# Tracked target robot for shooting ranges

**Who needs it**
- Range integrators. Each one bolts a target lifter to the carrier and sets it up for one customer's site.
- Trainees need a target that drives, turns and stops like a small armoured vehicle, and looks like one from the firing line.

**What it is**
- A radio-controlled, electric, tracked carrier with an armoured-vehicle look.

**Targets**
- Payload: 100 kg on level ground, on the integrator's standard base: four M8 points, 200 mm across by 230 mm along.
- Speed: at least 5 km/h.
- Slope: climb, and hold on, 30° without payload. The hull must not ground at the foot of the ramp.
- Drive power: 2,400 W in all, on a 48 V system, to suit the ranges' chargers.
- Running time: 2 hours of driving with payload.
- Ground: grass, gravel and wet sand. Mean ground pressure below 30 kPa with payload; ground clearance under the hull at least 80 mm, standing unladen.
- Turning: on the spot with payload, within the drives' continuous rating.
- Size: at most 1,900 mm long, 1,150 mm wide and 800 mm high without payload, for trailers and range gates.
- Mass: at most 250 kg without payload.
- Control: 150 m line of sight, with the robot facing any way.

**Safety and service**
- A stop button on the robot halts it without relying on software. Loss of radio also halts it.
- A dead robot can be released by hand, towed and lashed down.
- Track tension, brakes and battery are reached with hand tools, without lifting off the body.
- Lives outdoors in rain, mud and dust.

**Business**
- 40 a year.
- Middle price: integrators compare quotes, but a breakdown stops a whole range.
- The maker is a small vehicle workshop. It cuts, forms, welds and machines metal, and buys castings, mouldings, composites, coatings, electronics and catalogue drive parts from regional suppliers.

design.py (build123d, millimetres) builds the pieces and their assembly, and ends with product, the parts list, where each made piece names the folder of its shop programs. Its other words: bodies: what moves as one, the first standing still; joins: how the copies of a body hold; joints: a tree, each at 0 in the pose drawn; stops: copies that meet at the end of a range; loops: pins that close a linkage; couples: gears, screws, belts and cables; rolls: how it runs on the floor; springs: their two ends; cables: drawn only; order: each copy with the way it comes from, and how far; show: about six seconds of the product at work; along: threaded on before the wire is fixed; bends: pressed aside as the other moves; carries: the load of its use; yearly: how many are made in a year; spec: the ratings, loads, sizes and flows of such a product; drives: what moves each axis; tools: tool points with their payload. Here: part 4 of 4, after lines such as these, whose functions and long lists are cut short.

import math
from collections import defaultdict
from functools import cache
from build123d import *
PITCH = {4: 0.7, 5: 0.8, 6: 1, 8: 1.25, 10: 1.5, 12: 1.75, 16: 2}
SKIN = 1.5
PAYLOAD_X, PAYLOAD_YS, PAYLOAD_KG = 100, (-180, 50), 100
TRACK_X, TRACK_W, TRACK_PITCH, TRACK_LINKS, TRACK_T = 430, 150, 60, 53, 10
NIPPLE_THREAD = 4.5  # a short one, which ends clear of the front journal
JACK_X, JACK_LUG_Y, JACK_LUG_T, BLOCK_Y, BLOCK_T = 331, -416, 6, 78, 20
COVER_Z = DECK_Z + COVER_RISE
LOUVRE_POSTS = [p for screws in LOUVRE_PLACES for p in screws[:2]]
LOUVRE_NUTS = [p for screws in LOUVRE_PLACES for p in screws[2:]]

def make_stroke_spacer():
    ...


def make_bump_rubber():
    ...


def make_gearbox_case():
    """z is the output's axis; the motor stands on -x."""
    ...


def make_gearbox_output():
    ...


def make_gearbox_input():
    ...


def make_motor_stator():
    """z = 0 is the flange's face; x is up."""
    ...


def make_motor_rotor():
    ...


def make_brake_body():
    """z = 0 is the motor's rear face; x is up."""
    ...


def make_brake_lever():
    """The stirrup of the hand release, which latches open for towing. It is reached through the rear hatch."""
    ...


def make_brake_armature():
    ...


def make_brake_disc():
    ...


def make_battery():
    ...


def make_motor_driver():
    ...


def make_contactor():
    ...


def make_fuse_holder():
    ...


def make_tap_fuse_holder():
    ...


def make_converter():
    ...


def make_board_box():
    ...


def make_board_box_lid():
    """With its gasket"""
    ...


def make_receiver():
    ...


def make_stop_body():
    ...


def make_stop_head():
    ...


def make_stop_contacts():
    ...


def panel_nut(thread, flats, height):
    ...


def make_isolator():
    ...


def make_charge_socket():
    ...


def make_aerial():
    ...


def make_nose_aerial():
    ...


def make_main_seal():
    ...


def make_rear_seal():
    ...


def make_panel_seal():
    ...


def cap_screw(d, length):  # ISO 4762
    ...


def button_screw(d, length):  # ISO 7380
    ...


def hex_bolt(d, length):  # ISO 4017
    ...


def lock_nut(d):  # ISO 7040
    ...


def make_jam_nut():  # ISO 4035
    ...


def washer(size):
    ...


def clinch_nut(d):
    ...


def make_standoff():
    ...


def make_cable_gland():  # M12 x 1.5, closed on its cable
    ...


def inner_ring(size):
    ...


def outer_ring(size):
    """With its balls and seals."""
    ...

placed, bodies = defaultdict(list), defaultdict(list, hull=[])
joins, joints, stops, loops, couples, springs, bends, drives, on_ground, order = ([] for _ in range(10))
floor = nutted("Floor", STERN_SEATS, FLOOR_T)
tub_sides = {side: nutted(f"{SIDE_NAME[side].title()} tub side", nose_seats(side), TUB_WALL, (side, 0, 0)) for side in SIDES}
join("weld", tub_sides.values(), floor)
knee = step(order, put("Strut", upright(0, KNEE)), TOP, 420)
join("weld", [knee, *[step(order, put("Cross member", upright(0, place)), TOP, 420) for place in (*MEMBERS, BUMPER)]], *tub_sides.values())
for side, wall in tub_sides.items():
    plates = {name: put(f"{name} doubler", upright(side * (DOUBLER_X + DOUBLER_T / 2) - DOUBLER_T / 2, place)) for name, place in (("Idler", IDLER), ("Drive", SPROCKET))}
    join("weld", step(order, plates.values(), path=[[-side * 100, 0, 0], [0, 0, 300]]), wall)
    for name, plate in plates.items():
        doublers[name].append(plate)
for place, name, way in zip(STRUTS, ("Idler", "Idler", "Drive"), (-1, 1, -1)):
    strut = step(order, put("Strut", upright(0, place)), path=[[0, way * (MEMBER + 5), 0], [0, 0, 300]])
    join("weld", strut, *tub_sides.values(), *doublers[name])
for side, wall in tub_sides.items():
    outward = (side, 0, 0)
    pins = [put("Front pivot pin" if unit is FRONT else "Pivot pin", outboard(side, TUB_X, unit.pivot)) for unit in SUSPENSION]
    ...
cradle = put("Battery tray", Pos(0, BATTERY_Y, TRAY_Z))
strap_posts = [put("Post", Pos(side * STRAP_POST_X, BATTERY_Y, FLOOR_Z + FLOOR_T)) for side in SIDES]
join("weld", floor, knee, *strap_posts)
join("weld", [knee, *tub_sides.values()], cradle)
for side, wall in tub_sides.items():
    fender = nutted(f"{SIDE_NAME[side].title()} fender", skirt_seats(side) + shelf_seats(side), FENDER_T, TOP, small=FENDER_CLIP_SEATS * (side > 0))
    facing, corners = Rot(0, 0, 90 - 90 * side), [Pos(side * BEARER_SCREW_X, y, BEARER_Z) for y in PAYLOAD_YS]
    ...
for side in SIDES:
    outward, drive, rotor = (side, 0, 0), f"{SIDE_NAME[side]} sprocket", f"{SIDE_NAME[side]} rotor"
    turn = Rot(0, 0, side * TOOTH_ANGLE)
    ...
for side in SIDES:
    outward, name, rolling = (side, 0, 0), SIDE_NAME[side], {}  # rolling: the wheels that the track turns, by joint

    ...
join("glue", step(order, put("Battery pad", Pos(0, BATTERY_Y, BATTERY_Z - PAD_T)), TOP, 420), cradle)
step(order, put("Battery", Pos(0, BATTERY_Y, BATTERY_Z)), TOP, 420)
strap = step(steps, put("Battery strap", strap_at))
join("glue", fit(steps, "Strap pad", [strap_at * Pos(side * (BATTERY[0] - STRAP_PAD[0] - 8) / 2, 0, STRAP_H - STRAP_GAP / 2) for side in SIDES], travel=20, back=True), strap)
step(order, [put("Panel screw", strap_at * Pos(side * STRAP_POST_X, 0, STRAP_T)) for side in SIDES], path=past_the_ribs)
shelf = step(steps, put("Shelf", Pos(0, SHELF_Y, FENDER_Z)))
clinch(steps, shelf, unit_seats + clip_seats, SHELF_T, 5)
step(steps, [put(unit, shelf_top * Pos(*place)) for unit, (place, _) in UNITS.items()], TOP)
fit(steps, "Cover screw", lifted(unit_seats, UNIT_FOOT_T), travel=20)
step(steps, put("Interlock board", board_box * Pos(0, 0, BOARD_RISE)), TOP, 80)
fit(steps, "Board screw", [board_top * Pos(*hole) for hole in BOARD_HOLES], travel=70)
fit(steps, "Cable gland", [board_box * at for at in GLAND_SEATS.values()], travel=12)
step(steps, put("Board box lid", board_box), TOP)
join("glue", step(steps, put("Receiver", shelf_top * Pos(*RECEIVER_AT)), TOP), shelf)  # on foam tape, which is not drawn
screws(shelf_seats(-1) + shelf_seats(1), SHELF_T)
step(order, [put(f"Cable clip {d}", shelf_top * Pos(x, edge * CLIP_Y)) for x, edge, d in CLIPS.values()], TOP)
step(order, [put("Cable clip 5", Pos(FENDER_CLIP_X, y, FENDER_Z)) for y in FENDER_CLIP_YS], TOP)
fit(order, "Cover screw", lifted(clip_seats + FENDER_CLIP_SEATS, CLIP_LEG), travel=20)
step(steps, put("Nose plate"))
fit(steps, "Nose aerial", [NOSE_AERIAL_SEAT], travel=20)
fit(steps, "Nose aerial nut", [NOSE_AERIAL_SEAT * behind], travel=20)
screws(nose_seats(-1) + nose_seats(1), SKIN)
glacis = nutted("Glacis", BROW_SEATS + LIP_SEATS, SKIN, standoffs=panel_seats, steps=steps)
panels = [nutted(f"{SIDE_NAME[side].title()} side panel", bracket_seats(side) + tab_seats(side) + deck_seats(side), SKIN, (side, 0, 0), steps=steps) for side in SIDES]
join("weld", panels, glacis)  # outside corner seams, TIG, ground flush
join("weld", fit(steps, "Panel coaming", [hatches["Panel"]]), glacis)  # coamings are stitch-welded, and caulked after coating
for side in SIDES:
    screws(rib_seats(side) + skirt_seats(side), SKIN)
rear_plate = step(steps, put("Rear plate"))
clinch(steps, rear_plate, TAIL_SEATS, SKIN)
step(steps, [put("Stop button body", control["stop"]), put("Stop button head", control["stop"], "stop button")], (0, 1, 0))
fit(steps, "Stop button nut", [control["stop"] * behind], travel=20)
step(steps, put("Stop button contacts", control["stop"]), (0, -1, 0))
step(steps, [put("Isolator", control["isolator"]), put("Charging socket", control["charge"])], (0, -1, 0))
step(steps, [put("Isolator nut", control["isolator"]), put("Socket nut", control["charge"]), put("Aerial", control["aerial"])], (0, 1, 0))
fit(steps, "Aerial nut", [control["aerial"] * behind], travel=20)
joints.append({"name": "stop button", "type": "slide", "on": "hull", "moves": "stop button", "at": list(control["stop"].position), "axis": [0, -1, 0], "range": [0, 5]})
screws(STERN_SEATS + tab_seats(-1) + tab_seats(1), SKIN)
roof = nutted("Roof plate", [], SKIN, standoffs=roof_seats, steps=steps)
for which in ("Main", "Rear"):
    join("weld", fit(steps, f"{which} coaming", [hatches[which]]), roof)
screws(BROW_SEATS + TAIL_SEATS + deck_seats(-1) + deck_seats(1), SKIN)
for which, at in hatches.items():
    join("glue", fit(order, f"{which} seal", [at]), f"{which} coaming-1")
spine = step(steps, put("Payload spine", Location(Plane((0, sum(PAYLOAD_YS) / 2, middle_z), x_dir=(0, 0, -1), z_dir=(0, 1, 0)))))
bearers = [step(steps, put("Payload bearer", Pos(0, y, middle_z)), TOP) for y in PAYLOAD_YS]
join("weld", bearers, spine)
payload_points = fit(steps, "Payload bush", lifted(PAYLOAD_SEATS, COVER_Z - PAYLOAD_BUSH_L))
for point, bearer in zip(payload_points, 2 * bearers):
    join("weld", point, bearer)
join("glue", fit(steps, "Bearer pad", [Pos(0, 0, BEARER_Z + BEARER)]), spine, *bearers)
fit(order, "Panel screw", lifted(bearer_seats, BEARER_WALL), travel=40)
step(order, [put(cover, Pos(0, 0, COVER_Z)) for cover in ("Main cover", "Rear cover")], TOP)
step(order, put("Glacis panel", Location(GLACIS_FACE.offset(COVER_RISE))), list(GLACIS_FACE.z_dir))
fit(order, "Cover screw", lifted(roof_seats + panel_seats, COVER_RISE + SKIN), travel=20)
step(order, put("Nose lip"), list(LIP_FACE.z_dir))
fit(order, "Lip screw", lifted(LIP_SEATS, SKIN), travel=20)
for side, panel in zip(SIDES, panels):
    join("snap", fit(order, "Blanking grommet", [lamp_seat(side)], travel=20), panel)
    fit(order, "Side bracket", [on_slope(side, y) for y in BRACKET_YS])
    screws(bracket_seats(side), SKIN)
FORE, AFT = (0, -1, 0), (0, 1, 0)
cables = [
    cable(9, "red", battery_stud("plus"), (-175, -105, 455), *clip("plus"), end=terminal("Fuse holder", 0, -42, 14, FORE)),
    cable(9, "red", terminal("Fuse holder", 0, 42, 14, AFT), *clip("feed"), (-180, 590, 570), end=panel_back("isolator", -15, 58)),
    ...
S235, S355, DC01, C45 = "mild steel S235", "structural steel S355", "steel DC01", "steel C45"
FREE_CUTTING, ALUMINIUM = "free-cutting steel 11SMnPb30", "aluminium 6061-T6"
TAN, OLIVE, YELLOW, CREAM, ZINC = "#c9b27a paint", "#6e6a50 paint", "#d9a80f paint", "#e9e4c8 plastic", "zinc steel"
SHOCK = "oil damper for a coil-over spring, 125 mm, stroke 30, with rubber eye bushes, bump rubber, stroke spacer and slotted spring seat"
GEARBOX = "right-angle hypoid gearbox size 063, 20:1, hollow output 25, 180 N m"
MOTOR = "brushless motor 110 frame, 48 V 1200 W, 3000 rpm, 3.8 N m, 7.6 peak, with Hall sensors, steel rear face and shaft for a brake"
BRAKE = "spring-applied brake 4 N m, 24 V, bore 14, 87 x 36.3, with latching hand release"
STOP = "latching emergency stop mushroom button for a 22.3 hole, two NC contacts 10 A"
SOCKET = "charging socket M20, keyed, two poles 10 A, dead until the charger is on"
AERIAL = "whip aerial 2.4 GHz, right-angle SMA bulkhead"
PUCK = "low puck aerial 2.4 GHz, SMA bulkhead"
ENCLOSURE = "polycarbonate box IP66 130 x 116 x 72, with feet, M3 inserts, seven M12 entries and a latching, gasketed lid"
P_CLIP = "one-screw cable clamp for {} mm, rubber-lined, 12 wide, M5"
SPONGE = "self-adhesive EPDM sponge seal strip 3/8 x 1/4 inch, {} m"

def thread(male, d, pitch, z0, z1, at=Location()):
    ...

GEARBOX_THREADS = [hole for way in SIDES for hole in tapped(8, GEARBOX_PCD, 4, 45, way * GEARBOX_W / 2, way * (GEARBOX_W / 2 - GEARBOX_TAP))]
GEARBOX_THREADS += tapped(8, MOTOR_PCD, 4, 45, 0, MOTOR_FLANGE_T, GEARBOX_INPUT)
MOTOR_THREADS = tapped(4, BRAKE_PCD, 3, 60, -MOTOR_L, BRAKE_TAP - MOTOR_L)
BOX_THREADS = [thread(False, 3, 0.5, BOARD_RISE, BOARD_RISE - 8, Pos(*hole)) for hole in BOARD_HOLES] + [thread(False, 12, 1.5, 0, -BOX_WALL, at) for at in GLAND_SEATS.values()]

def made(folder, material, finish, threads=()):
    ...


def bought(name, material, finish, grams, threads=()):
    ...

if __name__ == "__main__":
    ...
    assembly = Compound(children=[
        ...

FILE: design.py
        *[at * make_bump_rubber() for at in placed["Bump rubber"]],  # Bump rubber
        *[at * make_stroke_spacer() for at in placed["Stroke spacer"]],  # Stroke spacer
        *[at * make_gearbox_case() for at in placed["Gearbox case"]],  # Gearbox case
        *[at * make_gearbox_output() for at in placed["Gearbox output"]],  # Gearbox output
        *[at * make_gearbox_input() for at in placed["Gearbox input"]],  # Gearbox input
        *[at * make_motor_stator() for at in placed["Motor stator"]],  # Motor stator
        *[at * make_motor_rotor() for at in placed["Motor rotor"]],  # Motor rotor
        *[at * make_brake_body() for at in placed["Brake body"]],  # Brake body
        *[at * make_brake_lever() for at in placed["Brake lever"]],  # Brake lever
        *[at * make_brake_armature() for at in placed["Brake armature"]],  # Brake armature
        *[at * make_brake_disc() for at in placed["Brake disc"]],  # Brake disc
        *[at * make_battery() for at in placed["Battery"]],  # Battery
        *[at * make_motor_driver() for at in placed["Motor driver"]],  # Motor driver
        *[at * make_contactor() for at in placed["Contactor"]],  # Contactor
        *[at * make_fuse_holder() for at in placed["Fuse holder"]],  # Fuse holder
        *[at * make_tap_fuse_holder() for at in placed["Tap fuse holder"]],  # Tap fuse holder
        *[at * make_converter() for at in placed["Converter"]],  # Converter
        *[at * make_board_box() for at in placed["Board box"]],  # Board box
        *[at * make_board_box_lid() for at in placed["Board box lid"]],  # Board box lid
        *[at * make_receiver() for at in placed["Receiver"]],  # Receiver
        *[at * make_stop_body() for at in placed["Stop button body"]],  # Stop button body
        *[at * make_stop_head() for at in placed["Stop button head"]],  # Stop button head
        *[at * panel_nut(22, 27, 6) for at in placed["Stop button nut"]],  # Stop button nut
        *[at * make_stop_contacts() for at in placed["Stop button contacts"]],  # Stop button contacts
        *[at * make_isolator() for at in placed["Isolator"]],  # Isolator
        *[at * panel_nut(22, 26, 2.5) for at in placed["Isolator nut"]],  # Isolator nut
        *[at * make_charge_socket() for at in placed["Charging socket"]],  # Charging socket
        *[at * panel_nut(20, 23, 2) for at in placed["Socket nut"]],  # Socket nut
        *[at * make_aerial() for at in placed["Aerial"]],  # Aerial
        *[at * panel_nut(6.35, 8, 2) for at in placed["Aerial nut"]],  # Aerial nut
        *[at * make_nose_aerial() for at in placed["Nose aerial"]],  # Nose aerial
        *[at * panel_nut(6.35, 8, 2) for at in placed["Nose aerial nut"]],  # Nose aerial nut
        *[at * make_main_seal() for at in placed["Main seal"]],  # Main seal
        *[at * make_rear_seal() for at in placed["Rear seal"]],  # Rear seal
        *[at * make_panel_seal() for at in placed["Panel seal"]],  # Panel seal
        *[at * make_cable_gland() for at in placed["Cable gland"]],  # Cable gland
        *[at * button_screw(6, 10) for at in placed["Panel screw"]],  # Panel screw
        *[at * button_screw(6, 8) for at in placed["Short panel screw"]],  # Short panel screw
        *[at * cap_screw(6, 10) for at in placed["Lip screw"]],  # Lip screw
        *[at * cap_screw(5, 10) for at in placed["Cover screw"]],  # Cover screw
        *[at * cap_screw(3, 8) for at in placed["Board screw"]],  # Board screw
        *[at * cap_screw(8, 25) for at in placed["Flange screw"]],  # Flange screw
        *[at * cap_screw(8, 30) for at in placed["Housing screw"]],  # Housing screw
        *[at * cap_screw(8, 20) for at in placed["Mount screw"]],  # Mount screw
        *[at * cap_screw(8, 20) for at in placed["Sprocket screw"]],  # Sprocket screw
        *[at * cap_screw(4, 45) for at in placed["Brake screw"]],  # Brake screw
        *[at * cap_screw(10, 20) for at in placed["Clamp screw"]],  # Clamp screw
        *[at * hex_bolt(10, 20) for at in placed["Shaft screw"]],  # Shaft screw
        *[at * button_screw(10, 16) for at in placed["End screw"]],  # End screw
        *[at * button_screw(8, 40) for at in placed["Shock screw"]],  # Shock screw
        *[at * button_screw(8, 50) for at in placed["Long shock screw"]],  # Long shock screw
        *[at * hex_bolt(16, 100) for at in placed["Tension screw"]],  # Tension screw
        *[at * make_jam_nut() for at in placed["Jam nut"]],  # Jam nut
        *[at * lock_nut(8) for at in placed["Lock nut M8"]],  # Lock nut M8
        *[at * lock_nut(10) for at in placed["Lock nut M10"]],  # Lock nut M10
        *[at * lock_nut(12) for at in placed["Lock nut M12"]],  # Lock nut M12
        *[at * lock_nut(16) for at in placed["Lock nut M16"]],  # Lock nut M16
        *[at * washer("M10") for at in placed["Washer M10"]],  # Washer M10
        *[at * washer("M12") for at in placed["Washer M12"]],  # Washer M12
        *[at * clinch_nut(5) for at in placed["Clinch nut M5"]],  # Clinch nut M5
        *[at * clinch_nut(6) for at in placed["Clinch nut M6"]],  # Clinch nut M6
        *[at * make_standoff() for at in placed["Standoff M5"]],  # Standoff M5
        *[at * inner_ring("6002") for at in placed["Bearing 6002 inner ring"]],  # Bearing 6002 inner ring
        *[at * outer_ring("6002") for at in placed["Bearing 6002 outer ring"]],  # Bearing 6002 outer ring
        *[at * inner_ring("6005") for at in placed["Bearing 6005 inner ring"]],  # Bearing 6005 inner ring
        *[at * outer_ring("6005") for at in placed["Bearing 6005 outer ring"]],  # Bearing 6005 outer ring
        *[at * inner_ring("6205") for at in placed["Bearing 6205 inner ring"]],  # Bearing 6205 inner ring
        *[at * outer_ring("6205") for at in placed["Bearing 6205 outer ring"]],  # Bearing 6205 outer ring
    ])

product = {
    "name": "Armoured tracked target robot",
    "yearly": 40,
    "pieces": {
        "Floor": made("floor", DC01, TAN),
        "Right tub side": made("right_tub_side", S235, TAN),
        "Left tub side": made("left_tub_side", S235, TAN),
        "Cross member": made("cross_member", S235, TAN),
        "Strut": made("strut", S235, TAN),
        "Idler doubler": made("idler_doubler", S235, TAN),
        "Drive doubler": made("drive_doubler", S235, TAN),
        "Front pivot pin": made("front_pivot_pin", S355, TAN),
        "Pivot pin": made("pivot_pin", S355, TAN),
        "Shock stud": made("shock_stud", S355, TAN),
        "Tension lug": made("tension_lug", S235, TAN),
        "Lashing eye": made("lashing_eye", S235, TAN),
        "Post": made("post", S235, TAN),
        "Battery tray": made("battery_tray", DC01, TAN),
        "Right fender": made("right_fender", DC01, TAN),
        "Left fender": made("left_fender", DC01, TAN),
        "Shell rib": made("shell_rib", DC01, TAN),
        "Bearer rib": made("bearer_rib", DC01, TAN),
        "Bearing housing": made("bearing_housing", ALUMINIUM, "aluminium"),
        "Drive shaft": made("drive_shaft", C45, ZINC),
        "Shaft cap": made("shaft_cap", S355, ZINC),
        "Idler cap": made("idler_cap", S355, ZINC),
        "Pivot washer": made("pivot_washer", S355, ZINC),
        "Sprocket hub": made("sprocket_hub", C45, YELLOW),
        "Sprocket": made("sprocket", S355, YELLOW),
        "Road wheel": made("road_wheel", "PA6", CREAM),
        "Idler": made("idler", "PA6", CREAM),
        "Wheel spacer": made("wheel_spacer", FREE_CUTTING, ZINC),
        "Idler spacer": made("idler_spacer", FREE_CUTTING, ZINC),
        "Idler sleeve": made("idler_sleeve", FREE_CUTTING, ZINC),
        "Tension slide": made("tension_slide", S355, TAN),
        "Idler axle": made("idler_axle", S355, TAN),
        "Tension block": made("tension_block", S355, TAN, [thread(False, 16, PITCH[16], -BLOCK_T / 2, BLOCK_T / 2)]),
        "Front track cover": made("front_track_cover", DC01, TAN),
        "Rear track cover": made("rear_track_cover", DC01, TAN),
        "Vent plate": made("vent_plate", DC01, TAN),
        "Front arm": made("front_arm", S235, OLIVE),
        "Middle arm": made("middle_arm", S235, OLIVE),
        "Rear arm": made("rear_arm", S235, OLIVE),
        "Arm boss": made("arm_boss", S355, OLIVE),
        "Front arm boss": made("front_arm_boss", S355, OLIVE),
        "Stop peg": made("stop_peg", S355, OLIVE),
        "Through axle": made("through_axle", S355, OLIVE),
        "Shock ear": made("shock_ear", S235, OLIVE),
        "Shock sleeve": made("shock_sleeve", FREE_CUTTING, ZINC),
        "Long shock sleeve": made("long_shock_sleeve", FREE_CUTTING, ZINC),
        "Front shock spring": made("front_shock_spring", "spring steel", "chrome"),
        "Shock spring": made("shock_spring", "spring steel", "chrome"),
        "Rear shock spring": made("rear_shock_spring", "spring steel", "black paint"),
        "Rocker": made("rocker", S355, OLIVE),
        "Wheel axle": made("wheel_axle", C45, ZINC),
        "Rocker pin": made("rocker_pin", C45, ZINC),
        "Battery pad": made("battery_pad", "rubber EPDM", "black rubber"),
        "Battery strap": made("battery_strap", DC01, TAN),
        "Shelf": made("shelf", "aluminium 5052-H32", "aluminium"),
        "Interlock board": made("interlock_board", "FR4", "green plastic"),
        "Nose plate": made("nose_plate", DC01, TAN),
        "Glacis": made("glacis", DC01, TAN),
        "Right side panel": made("right_side_panel", DC01, TAN),
        "Left side panel": made("left_side_panel", DC01, TAN),
        "Rear plate": made("rear_plate", DC01, TAN),
        "Roof plate": made("roof_plate", DC01, TAN),
        "Main cover": made("main_cover", DC01, TAN),
        "Rear cover": made("rear_cover", DC01, TAN),
        "Glacis panel": made("glacis_panel", DC01, TAN),
        "Nose lip": made("nose_lip", DC01, TAN),
        "Side bracket": made("side_bracket", DC01, TAN),
        "Main coaming": made("main_coaming", S235, TAN),
        "Rear coaming": made("rear_coaming", S235, TAN),
        "Panel coaming": made("panel_coaming", S235, TAN),
        "Payload bearer": made("payload_bearer", S235, TAN),
        "Payload spine": made("payload_spine", S235, TAN),
        "Payload bush": made("payload_bush", S235, TAN),
        "Bearer pad": made("bearer_pad", "rubber EPDM", "black rubber"),
        "End washer": bought("large or penny washer ISO7093 M10, 30 x 2.5, zinc steel", "steel", ZINC, 12.2),
        "Circlip": bought("shaft circlip DIN 471 25 x 1.2, groove 23.9 x 1.3", "spring steel", "blackened spring steel", 1.8),
        "Shim ring": bought("shim ring 25 x 35 x 1, steel, DIN 988", "steel strip, cold rolled", "steel", 3.7),
        "Strap pad": bought("self-adhesive EPDM sponge pad 30 x 40 x 10", "foam", "black foam", 2),
        "Cable clip 5": bought(P_CLIP.format(5), "zinc steel", ZINC, 4.5),
        "Cable clip 7": bought(P_CLIP.format(7), "zinc steel", ZINC, 5.3),
        "Cable clip 9": bought(P_CLIP.format(9), "zinc steel", ZINC, 6.2),
        "Cable clip 13": bought(P_CLIP.format(13), "zinc steel", ZINC, 7.7),
        "Bush": bought("flanged sintered bush 20 x 26 x 15, flange 32 x 3", "sintered bronze SINT-A50, oil-soaked", "bronze, brass-coloured", 27),
        "Front bush": bought("flanged sintered bush 25 x 30 x 20, flange 35 x 2.5", "sintered bronze SINT-A50, oil-soaked", "bronze, brass-coloured", 33),
        "Grease nipple": bought("straight cone-head grease nipple M6 x 1, short thread 4.5", "zinc steel", ZINC, 2.9, [thread(True, 6, PITCH[6], 0, -NIPPLE_THREAD)]),
        "Blanking grommet": bought("closed blanking grommet for a 25 hole in 1.5 sheet", "rubber", "black rubber", 3),
        "Shaft seal": bought("rotary shaft seal 35 x 52 x 7, type AS, nbr", "rubber", "black rubber", 18),
        "Key": bought("parallel key DIN6885 A 8 x 7 x 56, steel C45", C45, "bright steel", 23.9),
        "Track": bought(f"rubber track {TRACK_W} x {TRACK_PITCH} x {TRACK_LINKS}, endless belt with steel cords and core bars", "rubber", "#333438 rubber", 13000),
        "Shock rod": bought(SHOCK, "steel", "#3a3c40 paint", 110),
        "Shock body": bought(SHOCK, "steel", "#3a3c40 paint", 170),
        "Shock spring seat": bought(SHOCK, "steel", "#3a3c40 paint", 25),
        "Shock eye bush": bought(SHOCK, "rubber", "black rubber", 4),
        "Bump rubber": bought(SHOCK, "rubber", "black rubber", 2),
        "Stroke spacer": bought(SHOCK, "PA6", "black plastic", 5),
        "Gearbox case": bought(GEARBOX, "aluminium A380", "grey paint", 3400, GEARBOX_THREADS),
        "Gearbox output": bought(GEARBOX, "steel", "steel", 2000),
        "Gearbox input": bought(GEARBOX, "steel", "steel", 700),
        "Motor stator": bought(MOTOR, "steel", "black paint", 3600, MOTOR_THREADS),
        "Motor rotor": bought(MOTOR, "steel", "steel", 1600),
        "Brake body": bought(BRAKE, S235, ZINC, 613),
        "Brake lever": bought(BRAKE, S235, ZINC, 55),
        "Brake armature": bought(BRAKE, S235, "nitrided grey steel", 207),
        "Brake disc": bought(BRAKE, "steel hub, aluminium disc with linings", "black linings", 80),
        "Battery": bought("battery pack LiFePO4 51.2 V 40 Ah, 120 A peak, with protection circuit (BMS), thermistor and fused charge port", "steel", "dark blue paint", 21000),
        "Motor driver": bought("dual brushless motor driver 48 V 2 x 30 A, 60 A peak, with Hall and radio inputs", "aluminium", "black anodised aluminium", 1400),
        "Contactor": bought("sealed contactor 100 A, coil 24 V 7 W, with precharge resistor", "PA6", "black plastic", 250),
        "Fuse holder": bought("covered fuse holder with bolt-down fuse 100 A 70 V", "PA6", "red plastic", 110),
        "Tap fuse holder": bought("covered fuse holder with blade fuse 5 A 80 V", "PA6", "black plastic", 20),
        "Converter": bought("sealed DC converter 48 V to 24 V 5 A, with common minus", "aluminium", "aluminium", 280),
        "Board box": bought(ENCLOSURE, "PC", "grey plastic", 160, BOX_THREADS),
        "Board box lid": bought(ENCLOSURE, "PC", "grey plastic", 68),
        "Receiver": bought("waterproof radio receiver 2.4 GHz, nine channels, 5 V, with two aerial inputs and fail-safe", "ABS", "black plastic", 15),
        "Stop button body": bought(STOP, "PA6", "yellow plastic", 14, [thread(True, 22, 1.5, -13, -0.5)]),
        "Stop button head": bought(STOP, "PA6", "red plastic", 14),
        "Stop button nut": bought(STOP, "PA6", "grey plastic", 4, [thread(False, 22, 1.5, 0, 6)]),
        "Stop button contacts": bought(STOP, "PA6", "grey plastic", 28),
        "Isolator": bought("battery isolator switch 48 V 100 A, with key", "PA6", "red plastic", 150, [thread(True, 22, 1, 0, 16)]),
        "Isolator nut": bought("hex lock nut M22x1, 26 across flats, 2.5 high", "brass", "nickel", 4, [thread(False, 22, 1, 0, 2.5)]),
        "Charging socket": bought(SOCKET, "zinc alloy, nickel plated", "nickel", 19, [thread(True, 20, 1, -SKIN, 11.5)]),
        "Socket nut": bought(SOCKET, "brass, nickel plated", "nickel", 2.4, [thread(False, 20, 1, 0, 2)]),
        "Aerial": bought(AERIAL, "ABS", "black plastic", 20, [thread(True, 6.35, 0.7, -10, 0)]),
        "Aerial nut": bought(AERIAL, "brass", "brass", 0.4, [thread(False, 6.35, 0.7, 0, 2)]),
        "Nose aerial": bought(PUCK, "ABS", "black plastic", 25, [thread(True, 6.35, 0.7, -10, 0)]),
        "Nose aerial nut": bought(PUCK, "brass", "brass", 0.4, [thread(False, 6.35, 0.7, 0, 2)]),
        "Main seal": bought(SPONGE.format("2.3"), "foam", "black foam", 20),
        "Rear seal": bought(SPONGE.format("1.5"), "foam", "black foam", 13),
        "Panel seal": bought(SPONGE.format("1.5"), "foam", "black foam", 13),
        "Cable gland": {"bought": "GLAND M12"},
        "Panel screw": {"bought": "ISO7380 M6x10", "finish": "zinc steel"},
        "Short panel screw": {"bought": "ISO7380 M6x8", "finish": "zinc steel"},
        "Lip screw": {"bought": "ISO4762 M6x10", "finish": "blackened steel"},
        "Cover screw": {"bought": "ISO4762 M5x10", "finish": "zinc steel"},
        "Board screw": {"bought": "ISO4762 M3x8"},
        "Flange screw": {"bought": "ISO4762 M8x25"},
        "Housing screw": {"bought": "ISO4762 M8x30"},
        "Mount screw": {"bought": "ISO4762 M8x20"},
        "Sprocket screw": {"bought": "ISO4762 M8x20", "finish": "blackened steel"},
        "Brake screw": {"bought": "ISO4762 M4x45"},
        "Clamp screw": {"bought": "ISO4762 M10x20"},
        "Shaft screw": {"bought": "ISO4017 M10x20"},
        "End screw": {"bought": "ISO7380 M10x16"},
        "Shock screw": {"bought": "ISO7380 M8x40"},
        "Long shock screw": {"bought": "ISO7380 M8x50"},
        "Tension screw": {"bought": "ISO4017 M16x100"},
        "Jam nut": {"bought": "ISO4035 M16"},
        "Lock nut M8": {"bought": "ISO7040 M8"},
        "Lock nut M10": {"bought": "ISO7040 M10", "finish": "blackened steel"},
        "Lock nut M12": {"bought": "ISO7040 M12", "finish": "blackened steel"},
        "Lock nut M16": {"bought": "ISO7040 M16"},
        "Washer M10": {"bought": "ISO7089 M10", "finish": "blackened steel"},
        "Washer M12": {"bought": "ISO7089 M12", "finish": "blackened steel"},
        "Clinch nut M5": {"bought": "CLINCH M5"},
        "Clinch nut M6": {"bought": "CLINCH M6"},
        "Standoff M5": {"bought": "STANDOFF M5x18"},
        "Bearing 6002 inner ring": {"bought": "BEARING 6002"},
        "Bearing 6002 outer ring": {"bought": "BEARING 6002", "finish": "blackened steel"},
        "Bearing 6005 inner ring": {"bought": "BEARING 6005"},
        "Bearing 6005 outer ring": {"bought": "BEARING 6005", "finish": "blackened steel"},
        "Bearing 6205 inner ring": {"bought": "BEARING 6205"},
        "Bearing 6205 outer ring": {"bought": "BEARING 6205", "finish": "blackened steel"},
    },
    "bodies": dict(bodies),
    "joins": joins,
    "joints": joints,
    "stops": stops,
    "loops": loops,
    "couples": couples,
    "springs": springs,
    "bends": bends,
    "drives": drives,
    "cables": cables,
    "order": order,
    "tools": [{"on": "Main cover-1", "at": [0, sum(PAYLOAD_YS) / 2, COVER_Z + SKIN], "payload_kg": PAYLOAD_KG}],
    "carries": [{"on": payload_points, "newtons": round(9.81 * PAYLOAD_KG)}],
    "rolls": {"along": FORE, "wheels": on_ground, "driven_by": "right wheel 3"},
    "show": [
        {"move": {"right sprocket": 360, "left sprocket": 360}, "seconds": 2.2},
        {"move": {"right sprocket": 450, "left sprocket": 630}, "seconds": 1.4},
        {"move": {"right sprocket": 0, "left sprocket": 180}, "seconds": 2.4},
    ],
    "spec": {"grams": 200000, "volts": 48, "watts": 2400},
}
